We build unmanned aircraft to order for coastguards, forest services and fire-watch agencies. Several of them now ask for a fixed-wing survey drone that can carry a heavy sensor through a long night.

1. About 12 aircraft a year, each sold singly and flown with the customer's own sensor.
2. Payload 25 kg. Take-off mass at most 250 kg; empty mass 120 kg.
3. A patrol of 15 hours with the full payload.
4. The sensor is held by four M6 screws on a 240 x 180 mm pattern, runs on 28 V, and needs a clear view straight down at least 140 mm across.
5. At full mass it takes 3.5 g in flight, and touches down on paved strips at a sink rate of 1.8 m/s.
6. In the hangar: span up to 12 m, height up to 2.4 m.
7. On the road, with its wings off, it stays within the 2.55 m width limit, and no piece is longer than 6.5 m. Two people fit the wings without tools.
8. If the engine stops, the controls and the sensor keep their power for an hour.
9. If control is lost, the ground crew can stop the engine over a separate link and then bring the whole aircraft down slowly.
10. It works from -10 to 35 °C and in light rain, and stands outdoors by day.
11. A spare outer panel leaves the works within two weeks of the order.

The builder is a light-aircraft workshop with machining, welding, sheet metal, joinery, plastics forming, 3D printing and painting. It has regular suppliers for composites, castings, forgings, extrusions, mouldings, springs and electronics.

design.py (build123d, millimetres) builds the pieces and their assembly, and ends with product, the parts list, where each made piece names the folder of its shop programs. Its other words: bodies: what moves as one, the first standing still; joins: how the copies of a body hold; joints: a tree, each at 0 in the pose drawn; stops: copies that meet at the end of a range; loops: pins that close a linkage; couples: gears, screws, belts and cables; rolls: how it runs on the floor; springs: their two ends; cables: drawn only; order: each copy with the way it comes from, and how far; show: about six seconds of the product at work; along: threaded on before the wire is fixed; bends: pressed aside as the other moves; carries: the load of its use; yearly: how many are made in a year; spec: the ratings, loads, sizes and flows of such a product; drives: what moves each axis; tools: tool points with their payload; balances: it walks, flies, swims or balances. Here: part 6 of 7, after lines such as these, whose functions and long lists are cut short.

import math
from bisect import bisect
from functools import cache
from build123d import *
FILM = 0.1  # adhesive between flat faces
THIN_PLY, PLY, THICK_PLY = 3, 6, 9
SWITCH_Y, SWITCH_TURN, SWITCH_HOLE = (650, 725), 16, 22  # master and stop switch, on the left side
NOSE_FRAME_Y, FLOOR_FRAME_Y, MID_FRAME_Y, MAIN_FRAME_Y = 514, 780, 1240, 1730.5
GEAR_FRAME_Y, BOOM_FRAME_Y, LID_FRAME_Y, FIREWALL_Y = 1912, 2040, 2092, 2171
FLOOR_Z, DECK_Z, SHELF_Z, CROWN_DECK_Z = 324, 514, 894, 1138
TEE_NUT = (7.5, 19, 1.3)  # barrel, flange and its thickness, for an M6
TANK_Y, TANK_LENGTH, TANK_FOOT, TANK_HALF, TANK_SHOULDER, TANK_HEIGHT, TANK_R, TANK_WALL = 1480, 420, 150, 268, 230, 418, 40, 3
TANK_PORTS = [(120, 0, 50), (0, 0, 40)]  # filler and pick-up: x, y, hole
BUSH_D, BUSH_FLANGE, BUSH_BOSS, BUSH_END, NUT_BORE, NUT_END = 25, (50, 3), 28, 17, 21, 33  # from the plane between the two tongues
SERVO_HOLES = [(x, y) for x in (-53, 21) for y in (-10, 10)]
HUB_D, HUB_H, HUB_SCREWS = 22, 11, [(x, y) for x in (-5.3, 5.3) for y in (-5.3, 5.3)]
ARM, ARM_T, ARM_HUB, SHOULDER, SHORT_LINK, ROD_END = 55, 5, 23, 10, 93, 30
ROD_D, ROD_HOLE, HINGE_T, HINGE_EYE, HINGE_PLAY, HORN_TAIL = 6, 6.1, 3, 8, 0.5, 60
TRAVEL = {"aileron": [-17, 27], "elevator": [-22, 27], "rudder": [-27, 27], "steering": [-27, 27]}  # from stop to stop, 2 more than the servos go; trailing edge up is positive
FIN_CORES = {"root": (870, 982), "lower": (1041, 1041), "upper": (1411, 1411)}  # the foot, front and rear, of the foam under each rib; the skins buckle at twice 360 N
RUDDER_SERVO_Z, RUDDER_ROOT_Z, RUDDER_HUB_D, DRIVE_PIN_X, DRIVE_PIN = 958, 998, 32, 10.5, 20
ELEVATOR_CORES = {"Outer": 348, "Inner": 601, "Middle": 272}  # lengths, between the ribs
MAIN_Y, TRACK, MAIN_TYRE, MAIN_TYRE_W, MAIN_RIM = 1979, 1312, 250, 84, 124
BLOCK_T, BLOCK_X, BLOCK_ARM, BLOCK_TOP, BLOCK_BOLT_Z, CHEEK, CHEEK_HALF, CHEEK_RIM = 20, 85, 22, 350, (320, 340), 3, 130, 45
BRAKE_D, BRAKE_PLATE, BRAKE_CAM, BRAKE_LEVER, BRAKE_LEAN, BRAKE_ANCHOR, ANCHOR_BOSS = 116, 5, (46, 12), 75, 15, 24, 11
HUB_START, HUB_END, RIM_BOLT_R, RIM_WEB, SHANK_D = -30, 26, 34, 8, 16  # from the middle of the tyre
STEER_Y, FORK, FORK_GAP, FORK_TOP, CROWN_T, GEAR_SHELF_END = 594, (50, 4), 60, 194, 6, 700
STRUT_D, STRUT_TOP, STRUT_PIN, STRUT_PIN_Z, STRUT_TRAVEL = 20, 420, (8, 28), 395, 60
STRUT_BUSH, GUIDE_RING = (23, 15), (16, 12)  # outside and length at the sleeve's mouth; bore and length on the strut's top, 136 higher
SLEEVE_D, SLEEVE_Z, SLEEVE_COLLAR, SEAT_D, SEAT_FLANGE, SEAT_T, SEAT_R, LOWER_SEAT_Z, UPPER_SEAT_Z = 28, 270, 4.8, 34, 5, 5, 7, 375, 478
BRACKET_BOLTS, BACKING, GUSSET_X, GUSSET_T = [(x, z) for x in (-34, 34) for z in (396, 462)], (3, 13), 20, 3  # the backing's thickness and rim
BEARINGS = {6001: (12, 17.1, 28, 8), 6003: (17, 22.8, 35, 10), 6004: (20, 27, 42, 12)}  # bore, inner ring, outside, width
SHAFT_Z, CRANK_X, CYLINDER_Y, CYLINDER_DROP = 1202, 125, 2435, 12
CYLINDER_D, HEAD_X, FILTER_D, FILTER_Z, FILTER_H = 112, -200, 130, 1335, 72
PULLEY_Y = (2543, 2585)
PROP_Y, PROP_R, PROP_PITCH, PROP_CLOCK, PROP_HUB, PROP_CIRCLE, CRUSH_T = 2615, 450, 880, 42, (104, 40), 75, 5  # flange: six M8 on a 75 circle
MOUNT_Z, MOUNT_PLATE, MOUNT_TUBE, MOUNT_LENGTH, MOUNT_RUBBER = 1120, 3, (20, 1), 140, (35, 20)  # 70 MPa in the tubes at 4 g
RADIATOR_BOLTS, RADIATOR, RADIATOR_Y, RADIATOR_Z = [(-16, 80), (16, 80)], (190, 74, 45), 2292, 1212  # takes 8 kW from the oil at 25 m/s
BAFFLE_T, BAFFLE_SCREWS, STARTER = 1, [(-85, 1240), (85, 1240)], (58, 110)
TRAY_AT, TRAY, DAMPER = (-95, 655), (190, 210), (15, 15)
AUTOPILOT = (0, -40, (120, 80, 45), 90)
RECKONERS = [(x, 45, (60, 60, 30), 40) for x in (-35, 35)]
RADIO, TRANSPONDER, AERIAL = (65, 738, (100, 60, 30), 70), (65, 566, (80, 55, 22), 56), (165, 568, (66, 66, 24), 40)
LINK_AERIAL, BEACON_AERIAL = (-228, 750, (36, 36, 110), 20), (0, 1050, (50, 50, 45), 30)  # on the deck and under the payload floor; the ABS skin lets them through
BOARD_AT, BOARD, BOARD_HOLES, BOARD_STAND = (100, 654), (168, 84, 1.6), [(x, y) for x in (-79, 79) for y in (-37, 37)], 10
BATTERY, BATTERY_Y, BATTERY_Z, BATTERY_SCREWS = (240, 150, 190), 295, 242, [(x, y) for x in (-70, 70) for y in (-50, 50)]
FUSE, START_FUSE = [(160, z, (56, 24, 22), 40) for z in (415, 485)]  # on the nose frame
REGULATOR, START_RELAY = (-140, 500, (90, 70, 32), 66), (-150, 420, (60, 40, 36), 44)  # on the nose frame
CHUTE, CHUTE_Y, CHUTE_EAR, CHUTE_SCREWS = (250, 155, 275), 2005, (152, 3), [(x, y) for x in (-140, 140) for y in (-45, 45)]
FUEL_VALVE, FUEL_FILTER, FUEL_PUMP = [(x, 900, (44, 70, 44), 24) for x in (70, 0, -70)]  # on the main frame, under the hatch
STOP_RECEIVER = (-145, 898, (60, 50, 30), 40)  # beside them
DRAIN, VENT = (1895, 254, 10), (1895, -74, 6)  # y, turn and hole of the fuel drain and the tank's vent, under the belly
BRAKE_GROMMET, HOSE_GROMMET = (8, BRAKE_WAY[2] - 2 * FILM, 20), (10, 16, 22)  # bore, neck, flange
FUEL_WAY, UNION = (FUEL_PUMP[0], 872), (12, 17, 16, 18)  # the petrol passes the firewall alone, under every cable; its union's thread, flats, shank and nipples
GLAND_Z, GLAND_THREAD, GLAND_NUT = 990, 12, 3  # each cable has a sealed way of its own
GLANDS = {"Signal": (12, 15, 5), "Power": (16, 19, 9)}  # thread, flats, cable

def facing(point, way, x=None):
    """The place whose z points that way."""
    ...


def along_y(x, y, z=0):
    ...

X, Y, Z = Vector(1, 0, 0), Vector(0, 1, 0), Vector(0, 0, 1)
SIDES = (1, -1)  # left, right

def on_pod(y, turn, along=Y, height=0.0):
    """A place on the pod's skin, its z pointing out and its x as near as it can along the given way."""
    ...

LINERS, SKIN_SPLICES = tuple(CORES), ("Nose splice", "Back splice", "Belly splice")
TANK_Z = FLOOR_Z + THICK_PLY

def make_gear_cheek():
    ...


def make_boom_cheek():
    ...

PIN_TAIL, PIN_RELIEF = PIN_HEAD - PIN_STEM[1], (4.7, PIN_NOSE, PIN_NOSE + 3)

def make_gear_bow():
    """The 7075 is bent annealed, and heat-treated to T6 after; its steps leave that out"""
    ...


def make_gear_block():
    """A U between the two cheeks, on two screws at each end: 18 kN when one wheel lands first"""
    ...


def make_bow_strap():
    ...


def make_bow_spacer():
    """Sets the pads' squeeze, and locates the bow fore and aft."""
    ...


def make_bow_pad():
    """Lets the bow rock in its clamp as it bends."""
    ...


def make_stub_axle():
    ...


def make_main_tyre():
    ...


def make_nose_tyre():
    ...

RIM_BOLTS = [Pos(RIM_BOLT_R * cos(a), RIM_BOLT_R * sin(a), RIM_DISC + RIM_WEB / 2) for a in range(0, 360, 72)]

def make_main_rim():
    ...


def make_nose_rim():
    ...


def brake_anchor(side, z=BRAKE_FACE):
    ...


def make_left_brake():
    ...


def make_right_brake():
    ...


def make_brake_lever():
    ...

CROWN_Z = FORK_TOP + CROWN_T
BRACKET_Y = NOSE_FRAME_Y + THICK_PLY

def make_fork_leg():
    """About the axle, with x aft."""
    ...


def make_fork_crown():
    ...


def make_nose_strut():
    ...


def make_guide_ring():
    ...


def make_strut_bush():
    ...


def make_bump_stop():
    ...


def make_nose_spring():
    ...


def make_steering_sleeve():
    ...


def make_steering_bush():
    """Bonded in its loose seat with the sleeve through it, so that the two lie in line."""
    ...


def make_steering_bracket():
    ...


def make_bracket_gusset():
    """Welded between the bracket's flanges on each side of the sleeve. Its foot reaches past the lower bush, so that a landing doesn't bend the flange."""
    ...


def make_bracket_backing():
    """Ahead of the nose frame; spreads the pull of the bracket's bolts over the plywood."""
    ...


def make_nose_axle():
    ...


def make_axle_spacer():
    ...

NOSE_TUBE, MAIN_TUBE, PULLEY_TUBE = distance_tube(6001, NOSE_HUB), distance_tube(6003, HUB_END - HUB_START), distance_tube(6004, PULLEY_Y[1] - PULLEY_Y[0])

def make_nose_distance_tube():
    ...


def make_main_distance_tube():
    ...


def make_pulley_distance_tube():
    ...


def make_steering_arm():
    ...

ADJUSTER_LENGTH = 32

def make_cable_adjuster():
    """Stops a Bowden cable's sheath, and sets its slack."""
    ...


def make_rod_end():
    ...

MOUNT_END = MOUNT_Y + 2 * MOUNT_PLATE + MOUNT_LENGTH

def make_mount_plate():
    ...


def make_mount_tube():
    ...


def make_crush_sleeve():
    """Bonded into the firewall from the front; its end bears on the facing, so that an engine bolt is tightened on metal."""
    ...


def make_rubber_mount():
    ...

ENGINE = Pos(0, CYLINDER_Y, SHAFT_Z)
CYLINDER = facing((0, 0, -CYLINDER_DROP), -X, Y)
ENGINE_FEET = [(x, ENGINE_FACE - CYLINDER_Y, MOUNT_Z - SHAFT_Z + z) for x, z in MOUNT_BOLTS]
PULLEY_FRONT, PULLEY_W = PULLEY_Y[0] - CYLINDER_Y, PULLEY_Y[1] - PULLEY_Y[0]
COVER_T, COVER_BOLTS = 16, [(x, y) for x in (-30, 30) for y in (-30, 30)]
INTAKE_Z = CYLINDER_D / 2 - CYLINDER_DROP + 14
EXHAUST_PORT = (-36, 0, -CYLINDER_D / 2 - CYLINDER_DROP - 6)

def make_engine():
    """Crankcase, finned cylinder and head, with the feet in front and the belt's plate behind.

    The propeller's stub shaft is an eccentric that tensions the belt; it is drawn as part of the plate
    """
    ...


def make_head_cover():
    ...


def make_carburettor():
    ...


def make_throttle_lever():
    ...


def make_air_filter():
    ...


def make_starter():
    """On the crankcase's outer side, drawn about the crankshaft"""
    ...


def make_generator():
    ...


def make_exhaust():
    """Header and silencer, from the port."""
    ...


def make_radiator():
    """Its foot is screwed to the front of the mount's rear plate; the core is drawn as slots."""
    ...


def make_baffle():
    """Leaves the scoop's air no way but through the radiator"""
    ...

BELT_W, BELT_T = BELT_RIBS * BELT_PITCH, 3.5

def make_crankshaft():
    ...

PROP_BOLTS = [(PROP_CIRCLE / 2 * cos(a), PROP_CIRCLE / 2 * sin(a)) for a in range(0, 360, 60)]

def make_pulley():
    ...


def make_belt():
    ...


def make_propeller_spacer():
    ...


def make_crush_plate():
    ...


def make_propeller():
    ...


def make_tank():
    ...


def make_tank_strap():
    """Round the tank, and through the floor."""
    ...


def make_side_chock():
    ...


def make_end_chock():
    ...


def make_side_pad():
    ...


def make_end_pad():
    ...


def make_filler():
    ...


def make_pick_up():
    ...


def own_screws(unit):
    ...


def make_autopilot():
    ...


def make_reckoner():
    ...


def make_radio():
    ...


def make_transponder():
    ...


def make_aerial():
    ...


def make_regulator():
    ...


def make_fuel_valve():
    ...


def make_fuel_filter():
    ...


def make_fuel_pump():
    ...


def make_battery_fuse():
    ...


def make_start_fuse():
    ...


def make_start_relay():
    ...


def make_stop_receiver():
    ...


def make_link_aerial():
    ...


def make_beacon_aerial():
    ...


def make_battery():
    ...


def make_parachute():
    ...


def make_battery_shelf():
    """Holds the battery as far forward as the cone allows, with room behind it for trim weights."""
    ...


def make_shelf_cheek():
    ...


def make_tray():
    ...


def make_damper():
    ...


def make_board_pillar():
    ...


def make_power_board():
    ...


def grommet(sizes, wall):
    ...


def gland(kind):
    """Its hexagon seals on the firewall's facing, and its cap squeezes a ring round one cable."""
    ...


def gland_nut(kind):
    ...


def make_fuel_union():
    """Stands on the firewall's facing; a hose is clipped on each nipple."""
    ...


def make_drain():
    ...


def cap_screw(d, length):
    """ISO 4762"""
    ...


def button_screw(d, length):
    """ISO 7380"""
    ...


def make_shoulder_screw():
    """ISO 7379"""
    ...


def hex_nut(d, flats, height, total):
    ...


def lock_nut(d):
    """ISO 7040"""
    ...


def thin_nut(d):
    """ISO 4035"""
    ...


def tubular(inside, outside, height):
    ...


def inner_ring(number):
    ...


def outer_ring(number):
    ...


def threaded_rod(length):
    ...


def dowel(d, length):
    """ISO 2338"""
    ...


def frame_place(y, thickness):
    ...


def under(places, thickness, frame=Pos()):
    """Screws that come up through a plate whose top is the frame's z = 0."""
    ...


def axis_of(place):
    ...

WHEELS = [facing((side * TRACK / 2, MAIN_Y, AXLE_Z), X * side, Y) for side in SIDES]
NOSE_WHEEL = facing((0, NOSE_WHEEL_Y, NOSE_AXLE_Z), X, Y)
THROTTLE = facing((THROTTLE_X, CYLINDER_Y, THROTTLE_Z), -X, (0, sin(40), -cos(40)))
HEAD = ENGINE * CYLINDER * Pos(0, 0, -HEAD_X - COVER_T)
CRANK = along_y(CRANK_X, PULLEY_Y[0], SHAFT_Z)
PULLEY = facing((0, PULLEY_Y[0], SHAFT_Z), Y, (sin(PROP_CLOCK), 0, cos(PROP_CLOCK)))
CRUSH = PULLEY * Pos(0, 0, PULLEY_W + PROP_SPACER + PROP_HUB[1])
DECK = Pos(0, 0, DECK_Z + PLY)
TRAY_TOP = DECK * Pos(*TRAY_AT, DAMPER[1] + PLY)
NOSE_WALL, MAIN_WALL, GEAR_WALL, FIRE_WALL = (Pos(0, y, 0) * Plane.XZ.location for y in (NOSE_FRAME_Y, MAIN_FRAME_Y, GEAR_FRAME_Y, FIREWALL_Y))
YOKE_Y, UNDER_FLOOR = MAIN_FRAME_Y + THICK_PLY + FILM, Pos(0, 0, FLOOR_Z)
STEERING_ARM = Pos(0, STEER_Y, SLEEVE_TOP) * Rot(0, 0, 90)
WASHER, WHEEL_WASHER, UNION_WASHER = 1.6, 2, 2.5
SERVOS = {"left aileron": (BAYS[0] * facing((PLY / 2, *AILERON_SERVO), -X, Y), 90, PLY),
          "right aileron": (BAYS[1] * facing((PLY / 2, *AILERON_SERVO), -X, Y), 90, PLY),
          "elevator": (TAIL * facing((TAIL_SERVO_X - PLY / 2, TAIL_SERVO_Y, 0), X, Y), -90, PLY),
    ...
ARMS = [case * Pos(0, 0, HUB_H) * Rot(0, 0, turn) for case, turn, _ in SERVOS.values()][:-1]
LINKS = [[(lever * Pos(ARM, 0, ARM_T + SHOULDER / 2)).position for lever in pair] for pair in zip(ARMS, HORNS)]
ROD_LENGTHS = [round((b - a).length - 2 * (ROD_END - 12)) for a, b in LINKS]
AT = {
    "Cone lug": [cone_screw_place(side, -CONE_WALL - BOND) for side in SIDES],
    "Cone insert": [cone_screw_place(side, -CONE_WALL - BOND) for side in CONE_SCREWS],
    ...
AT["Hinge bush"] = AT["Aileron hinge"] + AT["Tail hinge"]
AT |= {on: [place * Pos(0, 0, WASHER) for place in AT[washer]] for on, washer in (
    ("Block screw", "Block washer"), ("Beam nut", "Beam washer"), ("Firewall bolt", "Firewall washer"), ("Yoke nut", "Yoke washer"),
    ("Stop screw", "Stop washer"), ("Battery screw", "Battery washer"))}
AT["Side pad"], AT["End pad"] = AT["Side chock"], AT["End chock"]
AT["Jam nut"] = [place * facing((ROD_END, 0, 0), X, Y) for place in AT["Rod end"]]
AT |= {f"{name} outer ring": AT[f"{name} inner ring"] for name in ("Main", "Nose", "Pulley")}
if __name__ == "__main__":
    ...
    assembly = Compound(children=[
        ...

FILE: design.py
        *[place * make_shoulder_screw() for place in AT["Shoulder screw"]],  # Shoulder screw
        *[place * thin_nut(5) for place in AT["Shoulder nut"]],  # Shoulder nut
        *[place * make_rod_end() for place in AT["Rod end"]],  # Rod end
        *[place * thin_nut(6) for place in AT["Jam nut"]],  # Jam nut
        *[place * make_cable_adjuster() for place in AT["Cable adjuster"]],  # Cable adjuster
        *[place * thin_nut(8) for place in AT["Adjuster nut"]],  # Adjuster nut
        *[place * threaded_rod(ROD_LENGTHS[0]) for place in AT["Long pushrod"]],  # Long pushrod
        *[place * threaded_rod(ROD_LENGTHS[-1]) for place in AT["Short pushrod"]],  # Short pushrod
        *[place * make_gear_block() for place in AT["Gear block"]],  # Gear block
        frame_place(GEAR_FRAME_Y + PLY, CHEEK) * make_gear_cheek(),  # Gear cheek-1
        frame_place(BOOM_FRAME_Y - CHEEK, CHEEK) * make_boom_cheek(),  # Boom cheek-1
        *[place * tubular(8.4, 16, WASHER) for place in AT["Block washer"]],  # Block washer
        *[place * cap_screw(8, 30) for place in AT["Block screw"]],  # Block screw
        Pos(0, MAIN_Y, 0) * make_gear_bow(),  # Gear bow-1
        *[place * make_bow_pad() for place in AT["Bow pad"]],  # Bow pad
        *[place * make_bow_spacer() for place in AT["Bow spacer"]],  # Bow spacer
        *[place * make_bow_strap() for place in AT["Bow strap"]],  # Bow strap
        *[place * cap_screw(8, 60) for place in AT["Bow bolt"]],  # Bow bolt
        *[place * make_stub_axle() for place in AT["Stub axle"]],  # Stub axle
        *[place * lock_nut(SHANK_D) for place in AT["Axle nut"]],  # Axle nut
        *[place * tubular(13, 20, WHEEL_WASHER) for place in AT["Wheel washer"]],  # Wheel washer
        *[place * lock_nut(12) for place in AT["Wheel nut"]],  # Wheel nut
        WHEELS[0] * make_left_brake(),  # Left brake-1
        WHEELS[1] * make_right_brake(),  # Right brake-1
        *[place * make_brake_lever() for place in AT["Brake lever"]],  # Brake lever
        *[place * cap_screw(6, 30) for place in AT["Anchor screw"]],  # Anchor screw
        *[place * make_main_distance_tube() for place in AT["Main distance tube"]],  # Main distance tube
        *[place * make_main_rim() for place in AT["Main rim"]],  # Main rim
        *[place * make_main_tyre() for place in AT["Main tyre"]],  # Main tyre
        *[place * cap_screw(6, 8) for place in AT["Rim bolt"]],  # Rim bolt
        *[place * inner_ring(6003) for place in AT["Main inner ring"]],  # Main inner ring
        *[place * outer_ring(6003) for place in AT["Main outer ring"]],  # Main outer ring
        Pos(0, BRACKET_Y, 0) * make_steering_bracket(),  # Steering bracket-1
        *[place * make_bracket_gusset() for place in AT["Bracket gusset"]],  # Bracket gusset
        frame_place(NOSE_FRAME_Y - BACKING[0], BACKING[0]) * make_bracket_backing(),  # Bracket backing-1
        *[place * cap_screw(6, 25) for place in AT["Bracket bolt"]],  # Bracket bolt
        *[place * tubular(8.4, 16, WASHER) for place in AT["Stop washer"]],  # Stop washer
        *[place * cap_screw(8, 20) for place in AT["Stop screw"]],  # Stop screw
        *[place * lock_nut(8) for place in AT["Stop nut"]],  # Stop nut
        *[place * lock_nut(6) for place in AT["Bracket nut"]],  # Bracket nut
        *[place * make_steering_bush() for place in AT["Steering bush"]],  # Steering bush
        Pos(0, STEER_Y, SLEEVE_Z) * make_steering_sleeve(),  # Steering sleeve-1
        STEERING_ARM * make_steering_arm(),  # Steering arm-1
        Pos(0, STEER_Y, CROWN_Z) * make_nose_strut(),  # Nose strut-1
        facing((-STRUT_PIN[1] / 2, STEER_Y, STRUT_PIN_Z), X) * dowel(*STRUT_PIN),  # Strut pin-1
        Pos(0, STEER_Y, STRUT_TOP - GUIDE_RING[1]) * make_guide_ring(),  # Guide ring-1
        Pos(0, STEER_Y, SLEEVE_Z) * make_strut_bush(),  # Strut bush-1
        Pos(0, STEER_Y, CROWN_Z) * make_bump_stop(),  # Bump stop-1
        Pos(0, STEER_Y, CROWN_Z) * make_nose_spring(),  # Nose spring-1
        Pos(0, STEER_Y, FORK_TOP) * make_fork_crown(),  # Fork crown-1
        *[place * make_fork_leg() for place in AT["Fork leg"]],  # Fork leg
        NOSE_WHEEL * make_nose_axle(),  # Nose axle-1
        *[place * make_axle_spacer() for place in AT["Axle spacer"]],  # Axle spacer
        *[place * button_screw(6, 16) for place in AT["Axle screw"]],  # Axle screw
        NOSE_WHEEL * Pos(0, 0, -NOSE_TUBE[2] / 2) * make_nose_distance_tube(),  # Nose distance tube-1
        NOSE_WHEEL * make_nose_rim(),  # Nose rim-1
        NOSE_WHEEL * make_nose_tyre(),  # Nose tyre-1
        *[place * inner_ring(6001) for place in AT["Nose inner ring"]],  # Nose inner ring
        *[place * outer_ring(6001) for place in AT["Nose outer ring"]],  # Nose outer ring
        *[place * make_mount_plate() for place in AT["Mount plate"]],  # Mount plate
        *[place * make_mount_tube() for place in AT["Mount tube"]],  # Mount tube
        *[place * make_rubber_mount() for place in AT["Rubber mount"]],  # Rubber mount
        *[place * cap_screw(8, 12) for place in AT["Mount screw"]],  # Mount screw
        *[place * make_crush_sleeve() for place in AT["Crush sleeve"]],  # Crush sleeve
        *[place * cap_screw(8, 30) for place in AT["Firewall bolt"]],  # Firewall bolt
        *[place * tubular(8.4, 16, WASHER) for place in AT["Firewall washer"]],  # Firewall washer
        *[place * lock_nut(8) for place in AT["Firewall nut"]],  # Firewall nut
        ENGINE * make_engine(),  # Engine-1
        HEAD * make_head_cover(),  # Head cover-1
        *[place * cap_screw(6, 20) for place in AT["Cover screw"]],  # Cover screw
        ENGINE * Pos(0, 0, INTAKE_Z) * make_carburettor(),  # Carburettor-1
        THROTTLE * make_throttle_lever(),  # Throttle lever-1
        Pos(0, CYLINDER_Y, FILTER_Z) * make_air_filter(),  # Air filter-1
        ENGINE * facing((CRANK_X, -50, 0), -Y) * make_generator(),  # Generator-1
        ENGINE * along_y(CRANK_X, -35) * make_starter(),  # Starter-1
        ENGINE * Pos(*EXHAUST_PORT) * make_exhaust(),  # Exhaust-1
        Pos() * make_radiator(),  # Radiator-1
        Pos() * make_baffle(),  # Baffle-1
        *[place * button_screw(4, 8) for place in AT["Baffle screw"]],  # Baffle screw
        *[place * cap_screw(6, 12) for place in AT["Radiator screw"]],  # Radiator screw
        PULLEY * Pos(0, 0, BEARINGS[6004][3]) * make_pulley_distance_tube(),  # Pulley distance tube-1
        CRANK * make_crankshaft(),  # Crankshaft-1
        PULLEY * make_pulley(),  # Pulley-1
        *[place * inner_ring(6004) for place in AT["Pulley inner ring"]],  # Pulley inner ring
        *[place * outer_ring(6004) for place in AT["Pulley outer ring"]],  # Pulley outer ring
        PULLEY * Pos(0, 0, PULLEY_W) * tubular(8.4, 24, 2),  # Shaft washer-1
        PULLEY * Pos(0, 0, PULLEY_W + 2) * cap_screw(8, 20),  # Shaft screw-1
        along_y(0, (sum(PULLEY_Y) - BELT_W) / 2, SHAFT_Z) * make_belt(),  # Belt-1
        PULLEY * Pos(0, 0, PULLEY_W) * make_propeller_spacer(),  # Propeller spacer-1
        PULLEY * Pos(0, 0, PROP_Y - PULLEY_Y[0]) * make_propeller(),  # Propeller-1
        CRUSH * make_crush_plate(),  # Crush plate-1
        *[place * cap_screw(8, 75) for place in AT["Propeller bolt"]],  # Propeller bolt
        *[place * make_side_chock() for place in AT["Side chock"]],  # Side chock
        *[place * make_end_chock() for place in AT["End chock"]],  # End chock
        *[place * make_side_pad() for place in AT["Side pad"]],  # Side pad
        *[place * make_end_pad() for place in AT["End pad"]],  # End pad
        Pos(0, TANK_Y, TANK_Z) * make_tank(),  # Tank-1
        *[place * make_tank_strap() for place in AT["Tank strap"]],  # Tank strap
        Pos(0, TANK_Y, TANK_Z + TANK_HEIGHT) * Pos(*TANK_PORTS[0][:2]) * make_filler(),  # Filler-1
        Pos(0, TANK_Y, TANK_Z + TANK_HEIGHT) * Pos(*TANK_PORTS[1][:2]) * make_pick_up(),  # Pick up-1
        MAIN_WALL * Pos(*FUEL_VALVE[:2]) * make_fuel_valve(),  # Fuel valve-1
        MAIN_WALL * Pos(*FUEL_FILTER[:2]) * make_fuel_filter(),  # Fuel filter-1
        MAIN_WALL * Pos(*FUEL_PUMP[:2]) * make_fuel_pump(),  # Fuel pump-1
        MAIN_WALL * Pos(*STOP_RECEIVER[:2]) * make_stop_receiver(),  # Stop receiver-1
        *[place * button_screw(4, 16) for place in AT["Fuel screw"]],  # Fuel screw
        on_pod(*DRAIN[:2], height=FILM) * make_drain(),  # Drain-1
        *[place * gland("Signal") for place in AT["Signal gland"]],  # Signal gland
        *[place * gland_nut("Signal") for place in AT["Signal gland nut"]],  # Signal gland nut
        *[place * gland("Power") for place in AT["Power gland"]],  # Power gland
        *[place * gland_nut("Power") for place in AT["Power gland nut"]],  # Power gland nut
        *[place * make_fuel_union() for place in AT["Fuel union"]],  # Fuel union
        *[place * tubular(13, 24, UNION_WASHER) for place in AT["Union washer"]],  # Union washer
        *[place * hex_nut(*UNION[:2], 5, 5) for place in AT["Union nut"]],  # Union nut
        *[place * grommet(HOSE_GROMMET, PLY) for place in AT["Hose grommet"]],  # Hose grommet
        *[place * grommet(BRAKE_GROMMET, PLY + CHEEK) for place in AT["Brake grommet"]],  # Brake grommet
        NOSE_WALL * Pos(*REGULATOR[:2]) * make_regulator(),  # Regulator-1
        NOSE_WALL * Pos(*START_RELAY[:2]) * make_start_relay(),  # Start relay-1
        *[place * button_screw(4, 16) for place in AT["Regulator screw"]],  # Regulator screw

        Pos(0, CHUTE_Y, SHELF_Z + PLY) * make_parachute(),  # Parachute-1
        *[place * button_screw(6, 12) for place in AT["Parachute screw"]],  # Parachute screw
        Pos(0, 0, BATTERY_Z - PLY) * make_battery_shelf(),  # Battery shelf-1
        *[place * make_shelf_cheek() for place in AT["Shelf cheek"]],  # Shelf cheek
        Pos(0, BATTERY_Y, BATTERY_Z) * make_battery(),  # Battery-1
        *[place * tubular(6.4, 18, WASHER) for place in AT["Battery washer"]],  # Battery washer
        *[place * cap_screw(6, 20) for place in AT["Battery screw"]],  # Battery screw
        NOSE_WALL * Pos(*FUSE[:2]) * make_battery_fuse(),  # Battery fuse-1
        NOSE_WALL * Pos(*START_FUSE[:2]) * make_start_fuse(),  # Start fuse-1
        *[place * button_screw(4, 16) for place in AT["Fuse screw"]],  # Fuse screw
        TRAY_TOP * Pos(0, 0, -PLY) * make_tray(),  # Tray-1
        *[place * make_damper() for place in AT["Damper"]],  # Damper
        *[place * button_screw(4, 12) for place in AT["Tray screw"]],  # Tray screw
        TRAY_TOP * Pos(*AUTOPILOT[:2]) * make_autopilot(),  # Autopilot-1
        *[place * make_reckoner() for place in AT["Reckoner"]],  # Reckoner
        *[place * button_screw(4, 12) for place in AT["Autopilot screw"]],  # Autopilot screw
        DECK * Pos(*RADIO[:2]) * make_radio(),  # Radio-1
        DECK * Pos(*TRANSPONDER[:2]) * make_transponder(),  # Transponder-1
        DECK * Pos(*AERIAL[:2]) * make_aerial(),  # Aerial-1
        DECK * Pos(*LINK_AERIAL[:2]) * make_link_aerial(),  # Link aerial-1
        UNDER_FLOOR * facing((*BEACON_AERIAL[:2], 0), -Z, X) * make_beacon_aerial(),  # Beacon aerial-1
        *[place * button_screw(4, 12) for place in AT["Aerial screw"]],  # Aerial screw
        *[place * button_screw(4, 12) for place in AT["Deck screw"]],  # Deck screw
        DECK * Pos(*BOARD_AT, BOARD_STAND) * make_power_board(),  # Power board-1
        *[place * make_board_pillar() for place in AT["Board pillar"]],  # Board pillar
        *[place * button_screw(3, 6) for place in AT["Board screw"]],  # Board screw
        *[place * button_screw(3, 10) for place in AT["Pillar screw"]],  # Pillar screw
    ])


# ---------------------------------------------------------------- the product

def copies(*pieces):
    return [f"{piece}-{n + 1}" for piece in pieces for n in range(len(AT.get(piece, [None])))]


def some(piece, *numbers):
    return [f"{piece}-{n}" for n in numbers]


def share(k, of, *pieces):
    """The k-th of so many equal shares of each piece's copies."""
    return [copy for piece in pieces for n, copy in enumerate(copies(piece)) if n * of // len(copies(piece)) == k]


def xyz(point):
    return [round(v, 4) for v in point]


def at(place, *point):
    return (place * Pos(*point)).position


def made(material, finish, *names):
    return {name: {"folder": name.lower().replace(" ", "_"), "material": material, "finish": finish} for name in names}


def bought(name, finish, material, grams, *threads):
    return {"bought": name, "finish": finish, "material": material, "grams": grams, **({"threads": list(threads)} if threads else {})}


def thread(place, d, depth, male=False, pitch=None):
    """Runs down the -z of a place."""
    pitch = pitch or {3: 0.5, 4: 0.7, 5: 0.8, 6: 1, 8: 1.25, 12: 1.75}[d]
    return {"male": male, "d": d, "pitch": pitch, "from": xyz(place.position), "to": xyz(place.position - axis_of(place) * depth)}


def feet(screws, d):
    return [thread(place, d, 2 * d + 2) for place in under(screws, 0)]


WHITE, ALLOY, STRONG_ALLOY, STEEL = "#e9ebee paint", "aluminium 6061-T6", "aluminium 7075-T6", "mild steel S235"
HANDS = ("Left", "Right")
ENGINE_NAME = "four-stroke petrol motor 276 cc 22 kW, oil cooled, with carburettor, ignition, clutch, 400 W electric starter and 28 V 500 W generator"
SERVO_NAME = "brushless servo actuator 28 V 60 W, 10 N m, 300:1, absolute encoder, RS-485"
BRAKE_NAME, MAIN_WHEEL_NAME, NOSE_WHEEL_NAME = "drum brake 110 mm, cable worked", "wheel 3.00-4 with split rim and brake drum", "wheel 180 x 50"

PIECES = {
    **made("ABS", WHITE, "Nose cone", "Parachute lid", "Scoop", "Boom half",
           *(f"{hand} {name}" for hand in HANDS for name in ("front side", "rear side", "hatch half", "tip top", "tip bottom", "tail cone", "fin half", "rudder half"))),
    **made("ABS", "white plastic", *(f"{hand} pod splice" for hand in HANDS)),
    **made("ASA", WHITE, "Wheel skirt", "Scoop lip", *(f"{hand} {name}" for hand in HANDS for name in ("root fillet", "tip cap"))),
    **made("PA12", WHITE, "Stabiliser cap", "Elevator cap", "Tail skid", "Rudder servo cover", "Riser cover", "Tail blister"),
    **made("PC", "clear", "Belly window"),
    **made("PA12", "white plastic", "Cone lug", "Crown lug", "Latch pad", "Tail saddle", "Rudder servo mount", "Fin socket", "Hatch tongue"),
    **made("plywood", "plywood", "Nose frame", "Floor frame", "Mid frame", "Main frame", "Gear frame", "Boom frame", "Lid frame", "Firewall", "Front hoop", "Rear hoop",
           "Cone ring", "Crown deck", "Lid deck", "Battery shelf", "Shelf cheek", "Beam frame", "Gear shelf", "Spar guide", "Spar stop", "Drag plate", "Tip spar", "Tip brace", "Lap ring",
           "Deck", "Payload floor", "Tank floor", "Side chock", "End chock", "Parachute shelf", "Tray", "Stub nose rib", "Stub rear rib", "Nose rib", "Rear rib", "Short rib",
           "Root nose rib", "Root rear rib", "Joint nose rib", "Joint rear rib", "Servo rib", "Tip rib", "Rear spar", "Aileron rib", "Front former", "Middle former", "Seam former", "Tail former", "Lower fin rib",
           "Middle fin rib", "Upper fin rib", "Fin web", "Lower rudder rib", "Middle rudder rib", "Upper rudder rib", "Stabiliser rib", "Elevator servo rib",
           "Stabiliser web", "Elevator rib", "Cap stop", "Tongue block", "Stop block"),
    **made("spruce", "spruce", "Stringer"),
    **made(ALLOY, WHITE, "Inner wrap", "Inner belly", "Outer wrap", "Outer belly", "Servo cover", "Tail servo cover", "Aileron skin", "Elevator skin",
           *(f"{hand} {name}" for hand in HANDS for name in ("stub wrap", "stub belly", "stabiliser skin"))),
    **made("foam", "white plastic", *(f"{name} core" for name in LINERS), *(f"{name} elevator core" for name in ELEVATOR_CORES), *(f"{hand} {bay} fin core" for hand in HANDS for bay in FIN_CORES)),
    **made("foam", "black plastic", "Side pad", "End pad"),
    **made("rubber CR", "black rubber", "Bow pad"),
    **made("acetal (POM)", "white plastic", "Guide ring"),
    **made(ALLOY, "aluminium", *(f"{name} foil" for name in LINERS), "Web stiffener", "Weight horn", "Aileron stop", "Elevator stop", "Rudder stop", "Rudder root rib", "Centre rib", "Elevator horn",
           "Aileron hinge", "Tail hinge", "Control arm", "Steering arm", "Bow spacer", "Axle spacer", "Propeller spacer", "Crush plate",
           "Nose distance tube", "Main distance tube", "Pulley distance tube", *SKIN_SPLICES, "Bracket backing", "Crush sleeve"),
    **made(STRONG_ALLOY, "aluminium", "Inner web", "Outer web", "Doubler", "Inner cap", "Outer cap", "Root bar", "Root cleat", "Root socket", "Gear cheek", "Steering sleeve",
           "Boom cheek", "Web splice", "Barrel nut", "Bow strap", "Riser yoke", "Cross beam", "Slotted socket", "Boom tube", "Tail tube", "Fin spar", "Stabiliser spar", "Rudder hub"),
    **made(STRONG_ALLOY, WHITE, "Gear bow", "Gear block"),
    **made("aluminium 5052-H32", "aluminium", "Steering bracket", "Bracket gusset", "Baffle"),
    **made("alloy steel 42CrMo4", "zinc steel", "Main pin", "Pin bush", "Pin nut", "Pin handle", "Hinge pin", "Root pin", "Stub axle", "Nose axle"),
    **made("structural steel S355", "zinc steel", "Fork crown", "Fork leg", "Nose strut"),
    **made("structural steel S355", "black paint", "Mount plate"),
    **made(STEEL, "black paint", "Mount tube"),
    **made(STEEL, "zinc steel", "Balance weight"),
    **made("stainless steel 304", "stainless steel", "Firewall facing"),
    **made("phosphor bronze", "bronze", "Steering bush"),
    **made("spring steel", "steel", "Nose spring"),
    **made("HDPE", "white plastic", "Tank"),
    **made("FR4", "green", "Power board"),

    "Engine": bought(ENGINE_NAME, "aluminium", "aluminium", 10400, thread(along_y(0, PULLEY_FRONT + PULLEY_W), 8, 24), *(thread(facing(foot, -Y), 8, 10) for foot in ENGINE_FEET),
                     *(thread(CYLINDER * Pos(x, y, -HEAD_X - COVER_T), 6, 14) for x, y in COVER_BOLTS)),
    "Crankshaft": bought(ENGINE_NAME, "steel", "steel", 1150),
    "Carburettor": bought(ENGINE_NAME, "black paint", "aluminium", 450),
    "Throttle lever": bought(ENGINE_NAME, "steel", "steel", 30),
    "Air filter": bought(ENGINE_NAME, "#4d4744 plastic", "plastic", 180),
    "Generator": bought(ENGINE_NAME, "black paint", "aluminium", 800),
    "Starter": bought(ENGINE_NAME, "black paint", "steel", 1000),
    "Exhaust": bought(ENGINE_NAME, "stainless steel", "stainless steel", 1300),
    "Head cover": bought("valve cover of the engine", "chrome", "aluminium", 160),
    "Radiator": bought("oil radiator 190 x 74 x 45", "aluminium", "aluminium", 650, *(thread(along_y(x, MOUNT_END - MOUNT_PLATE, MOUNT_Z + z), 6, 12) for x, z in RADIATOR_BOLTS),
                       *(thread(facing((x, RADIATOR_Y, z), -Y), 4, 10) for x, z in BAFFLE_SCREWS)),
    "Pulley": bought("pulley 16 PJ 150 with propeller flange", "aluminium", "aluminium", 900, *(thread(Pos(x, y, PULLEY_W), 8, 26) for x, y in PROP_BOLTS)),
    "Belt": bought("poly-V belt 16 PJ 610", "black rubber", "rubber", 90),
    "Propeller": bought("three-blade carbon propeller, 900 mm", "black paint", "carbon fibre", 1300),
    "Rubber mount": bought("rubber mount 35 x 20, M8 stud and M8 socket", "black rubber", "steel", 55, thread(Rot(180, 0, 0), 8, 10), thread(Pos(0, 0, MOUNT_RUBBER[1] + 10), 8, 10, True)),
    "Servo": bought(SERVO_NAME, "black paint", "aluminium", 380, *(thread(Pos(x, y), 4, 8) for x, y in SERVO_HOLES)),
    "Servo output": bought(SERVO_NAME, "steel", "steel", 40, *(thread(Pos(x, y, HUB_H), 3, 8) for x, y in HUB_SCREWS)),
    "Rod end": bought("rod end, 6 mm bore, M6 female", "steel", "steel", 22, thread(facing((ROD_END, 0, 0), X), 6, 16)),
    "Shoulder screw": bought("shoulder screw ISO 7379 6 x 10, M5", "blackened steel", "steel", 6, thread(Pos(0, 0, -SHOULDER), 5, 9.5, True)),
    "Main rim": bought(MAIN_WHEEL_NAME, "#c9802a paint", "aluminium", 520, *(thread(place, 6, RIM_WEB) for place in RIM_BOLTS)),
    "Main tyre": bought(MAIN_WHEEL_NAME, "black rubber", "rubber", 850),
    "Nose rim": bought(NOSE_WHEEL_NAME, "#c4603c paint", "aluminium", 180),
    "Nose tyre": bought(NOSE_WHEEL_NAME, "black rubber", "rubber", 400),
    **{f"{hand} brake": bought(BRAKE_NAME, "grey paint", "aluminium", 330, thread(brake_anchor(side), 6, ANCHOR_BOSS)) for hand, side in zip(HANDS, SIDES)},
    "Brake lever": bought(BRAKE_NAME, "zinc steel", "steel", 50),
    "Cable adjuster": bought("Bowden cable adjuster M8", "zinc steel", "steel", 9, thread(Pos(), 8, ADJUSTER_LENGTH, True)),
    "Anchor nut": bought("bonded anchor nut M3, self-locking", "steel", "stainless steel", 1.5, thread(Pos(0, 0, 5), 3, 5)),
    "Hinge bush": bought("plain bush, self-lubricating polymer, 6 x 8 x 3", "dark grey plastic", "plastic", 0.1),
    "Strut bush": bought("plain bush, steel lined with PTFE, 20 x 23 x 15", "steel", "steel", 11),
    "Bump stop": bought("bump stop, polyurethane rubber, 20 x 27 x 20", "black rubber", "rubber", 7),
    "Fairlead": bought("flanged fairlead bush, 16 mm bore", "stainless steel", "stainless steel", 22),
    "Tee nut": bought("tee nut M6", "zinc steel", "steel", 4, thread(Pos(0, 0, TEE_NUT[2]), 6, TEE_NUT[2] + 5.5)),
    **{f"{hand} seal": bought("edge seal, EPDM on a wire carrier, T section 18 x 5", "black rubber", "rubber EPDM", 110) for hand in HANDS},
    **{f"{name} washer": bought("washer ISO 7093, M6", "zinc steel", "steel", 3) for name in ("Yoke", "Battery")},
    **{piece: bought("slide latch 56 mm with detent and keeper", "chrome", "stainless steel", grams) for piece, grams in (("Hatch latch", 5), ("Latch keeper", 4), ("Latch slider", 16))},
    "Switch": bought("panel switch M22, 28 V 30 A", "black plastic", "plastic", 45, thread(Pos(), SWITCH_HOLE, 14, True, 1)),
    "Switch nut": bought("panel nut M22 x 1", "steel", "brass", 8, thread(Pos(0, 0, 4), SWITCH_HOLE, 4, False, 1)),
    **{f"{kind} gland": bought(f"cable gland M{d} x 1.5, long thread, nickel-plated brass, FKM seal for a {bore_d} mm cable", "steel", "brass", grams, thread(Pos(), d, GLAND_THREAD, True, 1.5))
       for (kind, (d, _, bore_d)), grams in zip(GLANDS.items(), (15, 24))},
    **{f"{kind} gland nut": bought(f"gland lock nut M{d} x 1.5", "steel", "brass", grams, thread(Pos(0, 0, GLAND_NUT), d, GLAND_NUT, False, 1.5))
       for (kind, (d, _, _)), grams in zip(GLANDS.items(), (2, 3))},
    "Fuel union": bought("bulkhead union M12 x 1.5 for 6 mm fuel hose, with two hose clips", "stainless steel", "stainless steel", 35, thread(Pos(), UNION[0], UNION[2], True, 1.5)),
    "Union nut": bought("bulkhead nut M12 x 1.5", "stainless steel", "stainless steel", 6, thread(Pos(0, 0, 5), UNION[0], 5, False, 1.5)),
    "Hose grommet": bought("sleeve grommet, NBR, 10 mm bore", "black rubber", "rubber NBR", 3),
    "Brake grommet": bought("sleeve grommet, neoprene, 8 mm bore", "black rubber", "rubber", 2),
    "Drain": bought("fuel drain valve, 10 mm", "dark grey paint", "aluminium", 10),
    "Pitot": bought("pitot-static probe on a mast", "aluminium", "aluminium", 70),
    "Wing socket": bought("blind-mate socket, 5 poles, 10 A", "black plastic", "aluminium", 25),
    "Wing plug": bought("blind-mate plug, 5 poles, 10 A", "black plastic", "aluminium", 25),
    "Tail socket": bought("keyed panel socket, 5 poles, 10 A, with its plug", "black plastic", "plastic", 15),
    "Payload socket": bought("keyed panel socket, 8 poles, 10 A, with its plug", "black plastic", "plastic", 15),
    "Tank strap": {**bought("webbing strap 25 mm with buckle", "black fabric", "fabric", 90), "flexible": True},
    "Filler": bought("filler neck 50 mm with cap and vent nipple", "black plastic", "HDPE", 70),
    "Pick up": bought("fuel pick-up with level sender", "black plastic", "HDPE", 140),
    "Damper": bought("rubber damper 15 x 15, two M4 sockets", "black rubber", "steel", 6, thread(Rot(180, 0, 0), 4, 7), thread(Pos(0, 0, DAMPER[1]), 4, 7)),
    "Board pillar": bought("spacer M3 x 10, tapped through", "brass", "brass", 2, thread(Pos(0, 0, BOARD_STAND), 3, BOARD_STAND)),
    "Battery": bought("LiFePO4 battery 25.6 V 40 Ah with protection board and thermistor", "dark grey plastic", "plastic", 8800, *feet(BATTERY_SCREWS, 6)),
    "Battery fuse": bought("fuse holder with MIDI fuse 40 A, 32 V", "black plastic", "plastic", 40, *feet(own_screws(FUSE), 4)),
    "Start fuse": bought("fuse holder with MIDI fuse 80 A, 32 V", "black plastic", "plastic", 40, *feet(own_screws(START_FUSE), 4)),
    "Parachute": bought("rescue parachute for 250 kg, in its canister, with ejector, and a 2.5 m leader of 6 mm steel wire rope under its riser", "dark grey paint", "aluminium", 6700),
    **{piece: bought(name, "dark grey paint", "aluminium", grams, *feet(own_screws(unit), 4)) for piece, unit, grams, name in (
        ("Autopilot", AUTOPILOT, 400, "redundant autopilot 28 V 8 W with air data"), ("Reckoner", RECKONERS[0], 130, "dead-reckoning unit 28 V 2 W"),
        ("Radio", RADIO, 250, "control link radio 28 V 20 W"), ("Transponder", TRANSPONDER, 100, "ADS-B transponder 28 V 5 W"), ("Aerial", AERIAL, 90, "GNSS RTK aerial"),
        ("Regulator", REGULATOR, 300, "rectifier and regulator 28 V 500 W"), ("Fuel valve", FUEL_VALVE, 150, "solenoid fuel valve 28 V 8 W"),
        ("Stop receiver", STOP_RECEIVER, 110, "flight termination receiver 28 V 2 W, with its own aerial, back-up cell and relays"), ("Start relay", START_RELAY, 120, "starter relay 28 V 100 A"),
        ("Link aerial", LINK_AERIAL, 45, "control link aerial, dipole"), ("Beacon aerial", BEACON_AERIAL, 45, "transponder aerial 1090 MHz with ground plane"),
        ("Fuel filter", FUEL_FILTER, 90, "fuel filter with drain"), ("Fuel pump", FUEL_PUMP, 250, "fuel pump 28 V 15 W"))},
    **{piece: {"bought": name} for name, pieces in {
        "ISO4762 M3x10": ["Arm screw"], "ISO4762 M3x30": ["Hub screw"], "ISO4762 M6x8": ["Rim bolt"], "ISO4762 M6x12": ["Radiator screw"], "ISO4762 M6x20": ["Cover screw", "Battery screw"],
        "ISO4762 M6x25": ["Bracket bolt", "Yoke bolt"], "ISO4762 M6x30": ["Anchor screw"], "ISO4762 M8x12": ["Mount screw"], "ISO4762 M8x20": ["Shaft screw", "Stop screw"],
        "ISO4762 M8x25": ["Beam bolt"], "ISO4762 M8x30": ["Block screw", "Firewall bolt"], "ISO4762 M8x60": ["Bow bolt"], "ISO4762 M8x75": ["Propeller bolt"], "ISO10642 M6x20": ["Weight screw"],
        "ISO7380 M3x6": ["Board screw", "Servo cover screw"], "ISO7380 M3x10": ["Pillar screw"], "ISO7380 M4x8": ["Baffle screw"], "ISO7380 M4x10": ["Cone screw", "Rudder cover screw"],
        "ISO7380 M4x12": ["Servo screw", "Aerial screw", "Tray screw", "Autopilot screw", "Deck screw"], "ISO7380 M4x16": ["Fuse screw", "Fuel screw", "Regulator screw"],
        "ISO7380 M6x12": ["Parachute screw"], "ISO7380 M6x16": ["Axle screw"], "ISO7380 M6x65": ["Tail bolt"], "TAPPING 2.9x13": ["Fitting screw"],
        "ISO4035 M5": ["Shoulder nut"], "ISO4035 M6": ["Jam nut"], "ISO4035 M8": ["Adjuster nut"], "ISO7040 M6": ["Bracket nut", "Yoke nut"], "ISO7040 M8": ["Beam nut", "Firewall nut", "Stop nut"],
        "ISO7040 M12": ["Wheel nut"], "ISO7040 M16": ["Axle nut"], "ISO7089 M6": ["Tail washer"], "ISO7089 M8": ["Beam washer", "Firewall washer", "Block washer", "Stop washer"],
        "ISO7089 M12": ["Union washer"],
        "INSERT M4x8": ["Cone insert", "Mount insert"], "DIN6799 5": ["Hinge clip"], f"ISO2338 {ROD_D}x{DRIVE_PIN}": ["Drive pin"], f"ISO2338 {STRUT_PIN[0]}x{STRUT_PIN[1]}": ["Strut pin"],
        f"ROD M6x{ROD_LENGTHS[0]}": ["Long pushrod"], f"ROD M6x{ROD_LENGTHS[-1]}": ["Short pushrod"], "BEARING 6003": ["Main inner ring", "Main outer ring"],
        "BEARING 6001": ["Nose inner ring", "Nose outer ring"], "BEARING 6004": ["Pulley inner ring", "Pulley outer ring"]}.items() for piece in pieces},
    "Shaft washer": bought("washer ISO 7093, M8", "steel", "steel", 6),
    "Wheel washer": bought("washer ISO 7092, M12", "zinc steel", "steel", 3),
}
PIECES["Wheel nut"]["finish"] = "#b02a22 paint"
for arm in ("Control arm", "Elevator horn", "Steering arm"):
    PIECES[arm]["threads"] = [thread(Pos(ARM, 0, ARM_T), 5, ARM_T)]
PIECES["Main pin"]["threads"] = [thread(Pos(0, 0, NUT_END), 12, NUT_END - PIN_RELIEF[2], True)]
PIECES["Pin nut"]["threads"] = [thread(Pos(0, 0, NUT_END), 12, NUT_END - NUT_BORE)]
for skin in ("Inner wrap", "Outer wrap", "Aileron skin", "Elevator skin", *(f"{hand} stabiliser skin" for hand in HANDS)):
    PIECES[skin]["flexible"] = True  # sprung open, and laid on

SERVO_NO = {name: n + 1 for n, name in enumerate(SERVOS)}
LINKED = list(SERVOS)[:len(LINKS)]


def servo_parts(name):
    """Case and output, the screws of the case, and those of the arm."""
    n = SERVO_NO[name]
    return [f"Servo-{n}", f"Servo output-{n}"], share(n - 1, len(SERVOS), "Servo screw"), copies("Hub screw") if name == "rudder" else share(n - 1, len(SERVOS), "Arm screw")


def stud(n):
    return [f"Shoulder screw-{n}", f"Shoulder nut-{n}"]


def link_parts(name):
    n = SERVO_NO[name]
    return [*some("Rod end", 2 * n - 1, 2 * n), *some("Jam nut", 2 * n - 1, 2 * n), copies("Long pushrod", "Short pushrod")[n - 1]]


def hinge_parts(k, *pieces):
    """Of the left aileron (0), the right aileron, the rudder or the elevator (3)."""
    return share(k, 4, *pieces)


STEERING_SCREWS = share(len(ARMS), len(ARMS) + 1, "Arm screw")
ELEVATOR_CORE_COPIES = copies(*(f"{name} elevator core" for name in ELEVATOR_CORES))
BODIES = {
    "frame": [],
    **{f"{name} arm": [f"Servo output-{n}", f"Control arm-{n}", *stud(n), *servo_parts(name)[2]] for name, n in SERVO_NO.items() if name != "rudder"},
    **{f"{name} link": link_parts(name) for name in LINKED},
    **{f"{hand.lower()} aileron": [*share(k, 2, "Aileron skin", "Aileron rib", "Aileron stop", "Weight horn", "Balance weight", "Weight screw"), *hinge_parts(k, "Hinge pin", "Hinge clip"),
                                   f"Control arm-{7 + k}", *stud(7 + k)] for k, hand in enumerate(HANDS)},
    "elevator": [*copies("Elevator skin", "Elevator rib", "Elevator cap", "Elevator stop", "Elevator horn"), *ELEVATOR_CORE_COPIES, *hinge_parts(3, "Hinge pin", "Hinge clip"), *stud(9)],
    "rudder hub": [*copies("Rudder hub", "Drive pin"), "Servo output-7", *servo_parts("rudder")[2]],
    "rudder": [*copies("Rudder stop", "Rudder root rib", "Lower rudder rib", "Middle rudder rib", "Upper rudder rib", "Left rudder half", "Right rudder half"), *hinge_parts(2, "Hinge pin", "Hinge clip")],
    "steering": [*copies("Steering sleeve", "Strut bush", "Steering arm", "Nose spring"), *STEERING_SCREWS, *stud(10)],
    "strut": copies("Nose strut", "Strut pin", "Guide ring", "Bump stop", "Fork crown", "Fork leg", "Nose axle", "Axle spacer", "Axle screw", "Nose inner ring", "Nose distance tube"),
    "nose wheel": copies("Nose rim", "Nose tyre", "Nose outer ring"),
    **{f"{hand.lower()} wheel": share(k, 2, "Main rim", "Main tyre", "Rim bolt", "Main outer ring") for k, hand in enumerate(HANDS)},
    **{f"{hand.lower()} brake": share(k, 2, "Brake lever") for k, hand in enumerate(HANDS)},
    **{f"latch {n}": [slider] for n, slider in enumerate(copies("Latch slider"), 1)},
    "throttle": copies("Throttle lever"),
    "crankshaft": copies("Crankshaft"),
    "propeller": copies("Pulley", "Pulley outer ring", "Propeller spacer", "Propeller", "Crush plate", "Propeller bolt"),
}


def joined(how, firsts, seconds):
    return [[a, b, how] for a in firsts for b in seconds]


def paired(how, firsts, seconds):
    return [[a, b, how] for a, b in zip(firsts, seconds)]


def both(name):
    return copies(*(f"{hand} {name}" for hand in HANDS))


def wing_joins(k, hand):
    def own(*pieces):
        return share(k, 2, *pieces)

    nose, short, stub_ribs, roots = own("Nose rib"), own("Short rib"), own("Stub nose rib", "Stub rear rib"), own("Root nose rib", "Joint nose rib", "Root rear rib", "Joint rear rib")
    cores, foils, ribs = own(*(f"{name} core" for name in LINERS)), own(*(f"{name} foil" for name in LINERS)), own("Aileron rib")
    hinge_ribs = [short[0], *own("Servo rib"), short[3]][::SIDES[k]]
    wrap, belly, top, bottom, cap = (copies(f"{hand} {name}") for name in ("stub wrap", "stub belly", "tip top", "tip bottom", "tip cap"))
    return [
        *joined("glue", own("Inner web"), own("Inner cap", "Outer cap", "Doubler", "Web stiffener")), *joined("glue", own("Outer web"), own("Outer cap", "Tip spar")),
        *joined("glue", own("Inner web"), [nose[:4], own("Rear rib")][k == 0]), *joined("glue", own("Outer web"), [nose[4:], short + own("Servo rib")][k == 0]),
        *joined("glue", own("Web splice"), own("Inner web", "Outer web")), *joined("glue", own("Inner cap"), own("Tongue block", "Stop block")),
        *joined("glue", own("Doubler"), own("Tongue block")), *joined("glue", own("Inner web"), own("Stop block")),
        *joined("press", own("Doubler"), copies(["Pin nut", "Pin bush"][k])),
        *paired("glue", cores, foils), *joined("glue", foils[:1], nose[:4]), *joined("glue", foils[1:2], nose[4:]), *joined("glue", foils[2:3], own("Rear rib")), *joined("glue", foils[3:4], short + own("Servo rib")),
        *joined("glue", own("Inner wrap"), [*own("Inner cap", "Outer cap", "Inner belly"), *nose[:4], roots[0], *roots[2:], cores[0], cores[2]]),
        *joined("glue", own("Outer wrap"), [*own("Outer cap", "Outer belly", "Rear spar"), *nose[4:], cores[1], cores[3]]),
        *joined("glue", own("Nose splice", "Back splice"), own("Inner wrap", "Outer wrap")), *joined("glue", own("Belly splice"), own("Inner belly", "Outer belly")),
        *joined("glue", own("Joint nose rib"), own("Nose splice")), *joined("glue", own("Joint rear rib"), own("Back splice", "Belly splice", "Rear spar")),
        *joined("glue", own("Inner belly"), [*own("Rear rib"), *roots[2:], *own("Stringer")]), *joined("glue", own("Outer belly"), [*own("Servo rib", "Rear spar"), *short, *share(k, 3, "Anchor nut")]),
        *joined("glue", own("Root bar"), [*roots[::2], *own("Root cleat", "Root pin")]), *joined("glue", own("Inner web"), own("Root cleat", "Drag plate")),
        *joined("glue", own("Drag plate"), [roots[0], nose[0]]),
        *paired("glue", own("Aileron hinge"), hinge_ribs), *paired("glue", own("Root pin"), roots[::2]), *joined("glue", own("Wing plug"), roots[2:3]),
        *joined("glue", own("Tip rib"), [nose[-2], short[-1], *top, *bottom]), *joined("glue", cap + own("Tip spar", "Tip brace"), top + bottom), *joined("glue", top, bottom),
        *joined("glue", own("Aileron skin"), ribs), *paired("glue", [*hinge_parts(k, "Hinge pin"), *own("Weight horn"), f"Control arm-{7 + k}"], ribs), [*own("Aileron stop"), ribs[1], "glue"],
        *joined("glue", some("Cross beam", 1), stub_ribs[:2]), *joined("glue", some("Cross beam", 2), stub_ribs[2:]), *joined("glue", wrap, stub_ribs + belly + copies(f"{hand} root fillet")),
        *joined("glue", belly, stub_ribs[2:]), *paired("glue", own("Root socket", "Slotted socket"), copies("Cross beam")), *joined("glue", own("Wing socket"), stub_ribs[3:]),
        *joined("glue", copies(f"{hand} root fillet"), copies(f"{hand} front side")), *paired("glue", own("Spar stop", "Cap stop"), stub_ribs[::2][::SIDES[k]]),
    ]


FIN_RIB_COPIES, RUDDER_RIB_COPIES = copies("Lower fin rib", "Middle fin rib", "Upper fin rib"), copies("Lower rudder rib", "Middle rudder rib", "Upper rudder rib", "Rudder root rib")
# Glue is a toughened epoxy; it also closes the skins' trailing edges, and fills the wedge between a square-cut frame and a sloping skin.
# Bonded aluminium is anodised (the outer spar caps are too long for the bath, and are primed), and plywood is varnished. Every screw that has no lock nut or jam nut is set with thread-locker.
# The parachute's lid and the riser's cover lie on a thin bead of soft silicone, which the ejector and the riser peel.
# The tank is built in between its frames, and is not changed in the field.
JOINS = [
    *joined("glue", both("front side"), copies("Nose frame", "Floor frame", "Mid frame", "Beam frame", "Deck", "Gear shelf", "Payload floor", "Tank floor", "Wheel skirt", "Belly window")),
    *[join for name in ("pod splice", "rear side", "seal") for join in paired("glue", both("front side"), both(name))], *paired("glue", both("rear side"), both("pod splice")),
    *joined("glue", both("rear side"), copies("Main frame", "Gear frame", "Boom frame", "Firewall", "Parachute shelf", "Crown deck", "Lid deck", "Riser cover", "Scoop")),
    *joined("glue", both("hatch half"), copies("Front hoop", "Rear hoop", "Hatch tongue")), ["Scoop lip-1", "Scoop-1", "glue"],
    *[[pad, skin, "glue"] for k, skin in enumerate(copies("Left hatch half", "Left front side", "Right hatch half", "Right front side")) for pad in share(k, 4, "Latch pad")],
    *[[*both(name), "glue"] for name in ("front side", "rear side", "pod splice", "hatch half", "tail cone", "fin half", "rudder half")], [*copies("Boom half"), "glue"],
    *joined("glue", copies("Nose frame"), copies("Cone ring", "Deck", "Gear shelf", "Battery shelf", "Shelf cheek")), *joined("glue", copies("Cone ring"), copies("Cone lug", "Crown lug")),
    *joined("glue", copies("Battery shelf"), copies("Shelf cheek") + some("Tee nut", 9, 10)), *joined("glue", copies("Floor frame"), copies("Deck", "Payload floor")),
    *joined("glue", copies("Payload floor"), copies("Payload socket") + some("Tee nut", 5, 6, 7, 8)), *joined("glue", copies("Mid frame"), copies("Payload floor", "Tank floor")),
    *joined("glue", copies("Main frame"), copies("Tank floor", "Spar guide", "Riser yoke", "Crown deck") + both("pod splice")), *joined("glue", copies("Riser yoke"), copies("Fairlead", "Crown deck")),
    *joined("glue", copies("Parachute shelf"), copies("Gear frame", "Boom frame", "Firewall")), *joined("glue", copies("Firewall"), copies("Firewall facing", "Boom half", "Crush sleeve")),
    *joined("glue", copies("Lid deck"), copies("Gear frame", "Lid frame", "Firewall") + some("Tee nut", 1, 2, 3, 4)),
    *joined("glue", copies("Tank floor"), copies("Side chock", "End chock", "Beam frame")), *paired("glue", copies("Side chock", "End chock"), copies("Side pad", "End pad")),
    *paired("glue", copies("Cross beam"), copies("Beam frame", "Firewall")), *paired("glue", copies("Gear cheek", "Boom cheek", "Hose grommet"), 2 * copies("Gear frame", "Boom frame")),
    *joined("glue", copies("Gear frame"), copies("Spar guide", "Crown deck", "Brake grommet")), *paired("glue", copies("Gear block", "Bow strap"), copies("Bow pad")),
    *joined("glue", copies("Parachute lid"), copies("Gear frame", "Lid frame")), ["Pitot-1", "Left stub belly-1", "glue"], ["Drain-1", "Right rear side-1", "glue"],
    *[join for k, hand in enumerate(HANDS) for join in wing_joins(k, hand)],
    *joined("glue", copies("Boom tube"), copies("Main frame", "Gear frame", "Boom frame", "Front former", "Middle former", "Lap ring")),
    *joined("glue", copies("Tail tube"), copies("Lap ring", "Seam former", "Tail former", "Fin socket", "Fin spar", "Rudder servo mount", "Tail saddle")),
    *joined("glue", copies("Boom half"), copies("Front former", "Middle former", "Seam former")), *joined("glue", both("tail cone"), copies("Seam former", "Tail former", "Tail skid")),
    *joined("glue", copies("Fin spar"), ["Fin socket-1", *FIN_RIB_COPIES[:2]]), *joined("glue", [*both("fin half"), "Fin web-1"], FIN_RIB_COPIES), *joined("glue", both("fin half"), copies("Fin web")),
    *paired("glue", both("fin half"), both("tail cone")), ["Tail blister-1", "Right tail cone-1", "glue"],
    *[join for bay, rib in zip(FIN_CORES, FIN_RIB_COPIES) for cores in [both(f"{bay} fin core")] for join in (
        [*cores, "glue"], *paired("glue", cores, both("fin half")), *joined("glue", cores, [rib, "Fin web-1"] + ([] if bay == "upper" else copies("Fin spar"))))],
    *paired("glue", copies("Tail hinge"), FIN_RIB_COPIES + some("Stabiliser rib", 2, 4, 6)), *joined("glue", both("rudder half"), RUDDER_RIB_COPIES),
    *paired("glue", hinge_parts(2, "Hinge pin"), RUDDER_RIB_COPIES), ["Rudder stop-1", RUDDER_RIB_COPIES[0], "glue"],
    *joined("glue", copies("Stabiliser spar"), copies("Stabiliser rib", "Centre rib", "Elevator servo rib")), *joined("glue", both("stabiliser skin"), copies("Stabiliser web", "Elevator servo rib")),
    *joined("glue", copies("Tail saddle"), copies("Barrel nut")),
    *joined("glue", copies("Right stabiliser skin"), some("Stabiliser rib", 1, 2, 3, 4) + copies("Centre rib", "Tail socket") + some("Anchor nut", 9, 10)),
    *joined("glue", copies("Left stabiliser skin"), some("Stabiliser rib", 5, 6, 7) + some("Anchor nut", 11, 12)),
    *paired("glue", copies("Stabiliser cap", "Elevator cap"), some("Stabiliser rib", 7, 1) + some("Elevator rib", 5, 4)), *joined("glue", copies("Elevator skin"), copies("Elevator rib")),
    *joined("glue", copies("Elevator skin"), ELEVATOR_CORE_COPIES), *paired("glue", ELEVATOR_CORE_COPIES, ["Elevator rib-4", *some("Elevator stop", 3, 1), "Elevator horn-1", "Elevator stop-2"]),
    *paired("glue", hinge_parts(3, "Hinge pin") + copies("Elevator stop", "Elevator horn"), some("Elevator rib", 1, 2, 3, 1, 2, 3, 6)),
    *joined("press", copies("Rudder hub"), copies("Drive pin")), *joined("press", copies("Rudder servo mount"), copies("Mount insert")), *paired("press", copies("Main pin"), copies("Pin handle")),
    *joined("glue", copies("Steering bracket"), copies("Steering bush", "Gear shelf")),
    *paired("press", copies("Cone lug", "Crown lug"), copies("Cone insert")),  # the knurled inserts are melted in
    *paired("press", copies("Aileron hinge", "Tail hinge"), copies("Hinge bush")), *joined("press", copies("Nose strut"), copies("Strut pin", "Guide ring")),
    ["Strut bush-1", "Steering sleeve-1", "press"], ["Bump stop-1", "Fork crown-1", "glue"],
    *[join for k in range(2) for join in joined("press", share(k, 2, "Main rim"), share(k, 2, "Main outer ring"))],
    *joined("press", copies("Nose rim"), copies("Nose outer ring")), *joined("press", copies("Pulley"), copies("Pulley outer ring")),
    *joined("weld", copies("Mount plate"), copies("Mount tube")), *joined("weld", copies("Fork crown"), copies("Fork leg", "Nose strut")),  # TIG
    *joined("weld", copies("Bracket gusset"), copies("Steering bracket")),  # TIG
    *joined("weld", copies("Tank"), copies("Filler", "Pick up")),  # spin welded
    *joined("tie", copies("Tank strap"), copies("Tank")),
]


def hinge(name, place, span=None, on="frame", moves=None, axis=None):
    return {"name": name, "type": "hinge", "on": on, "moves": moves or name, "at": xyz(place.position), "axis": xyz(axis or axis_of(place)), **({"range": span} if span else {})}


def span_of(joint):
    return TRAVEL[joint.split()[-1]]


LINK_AXES = [X, X, X, Z]
BRAKE_PULL, THROTTLE_TURN = 12, 80
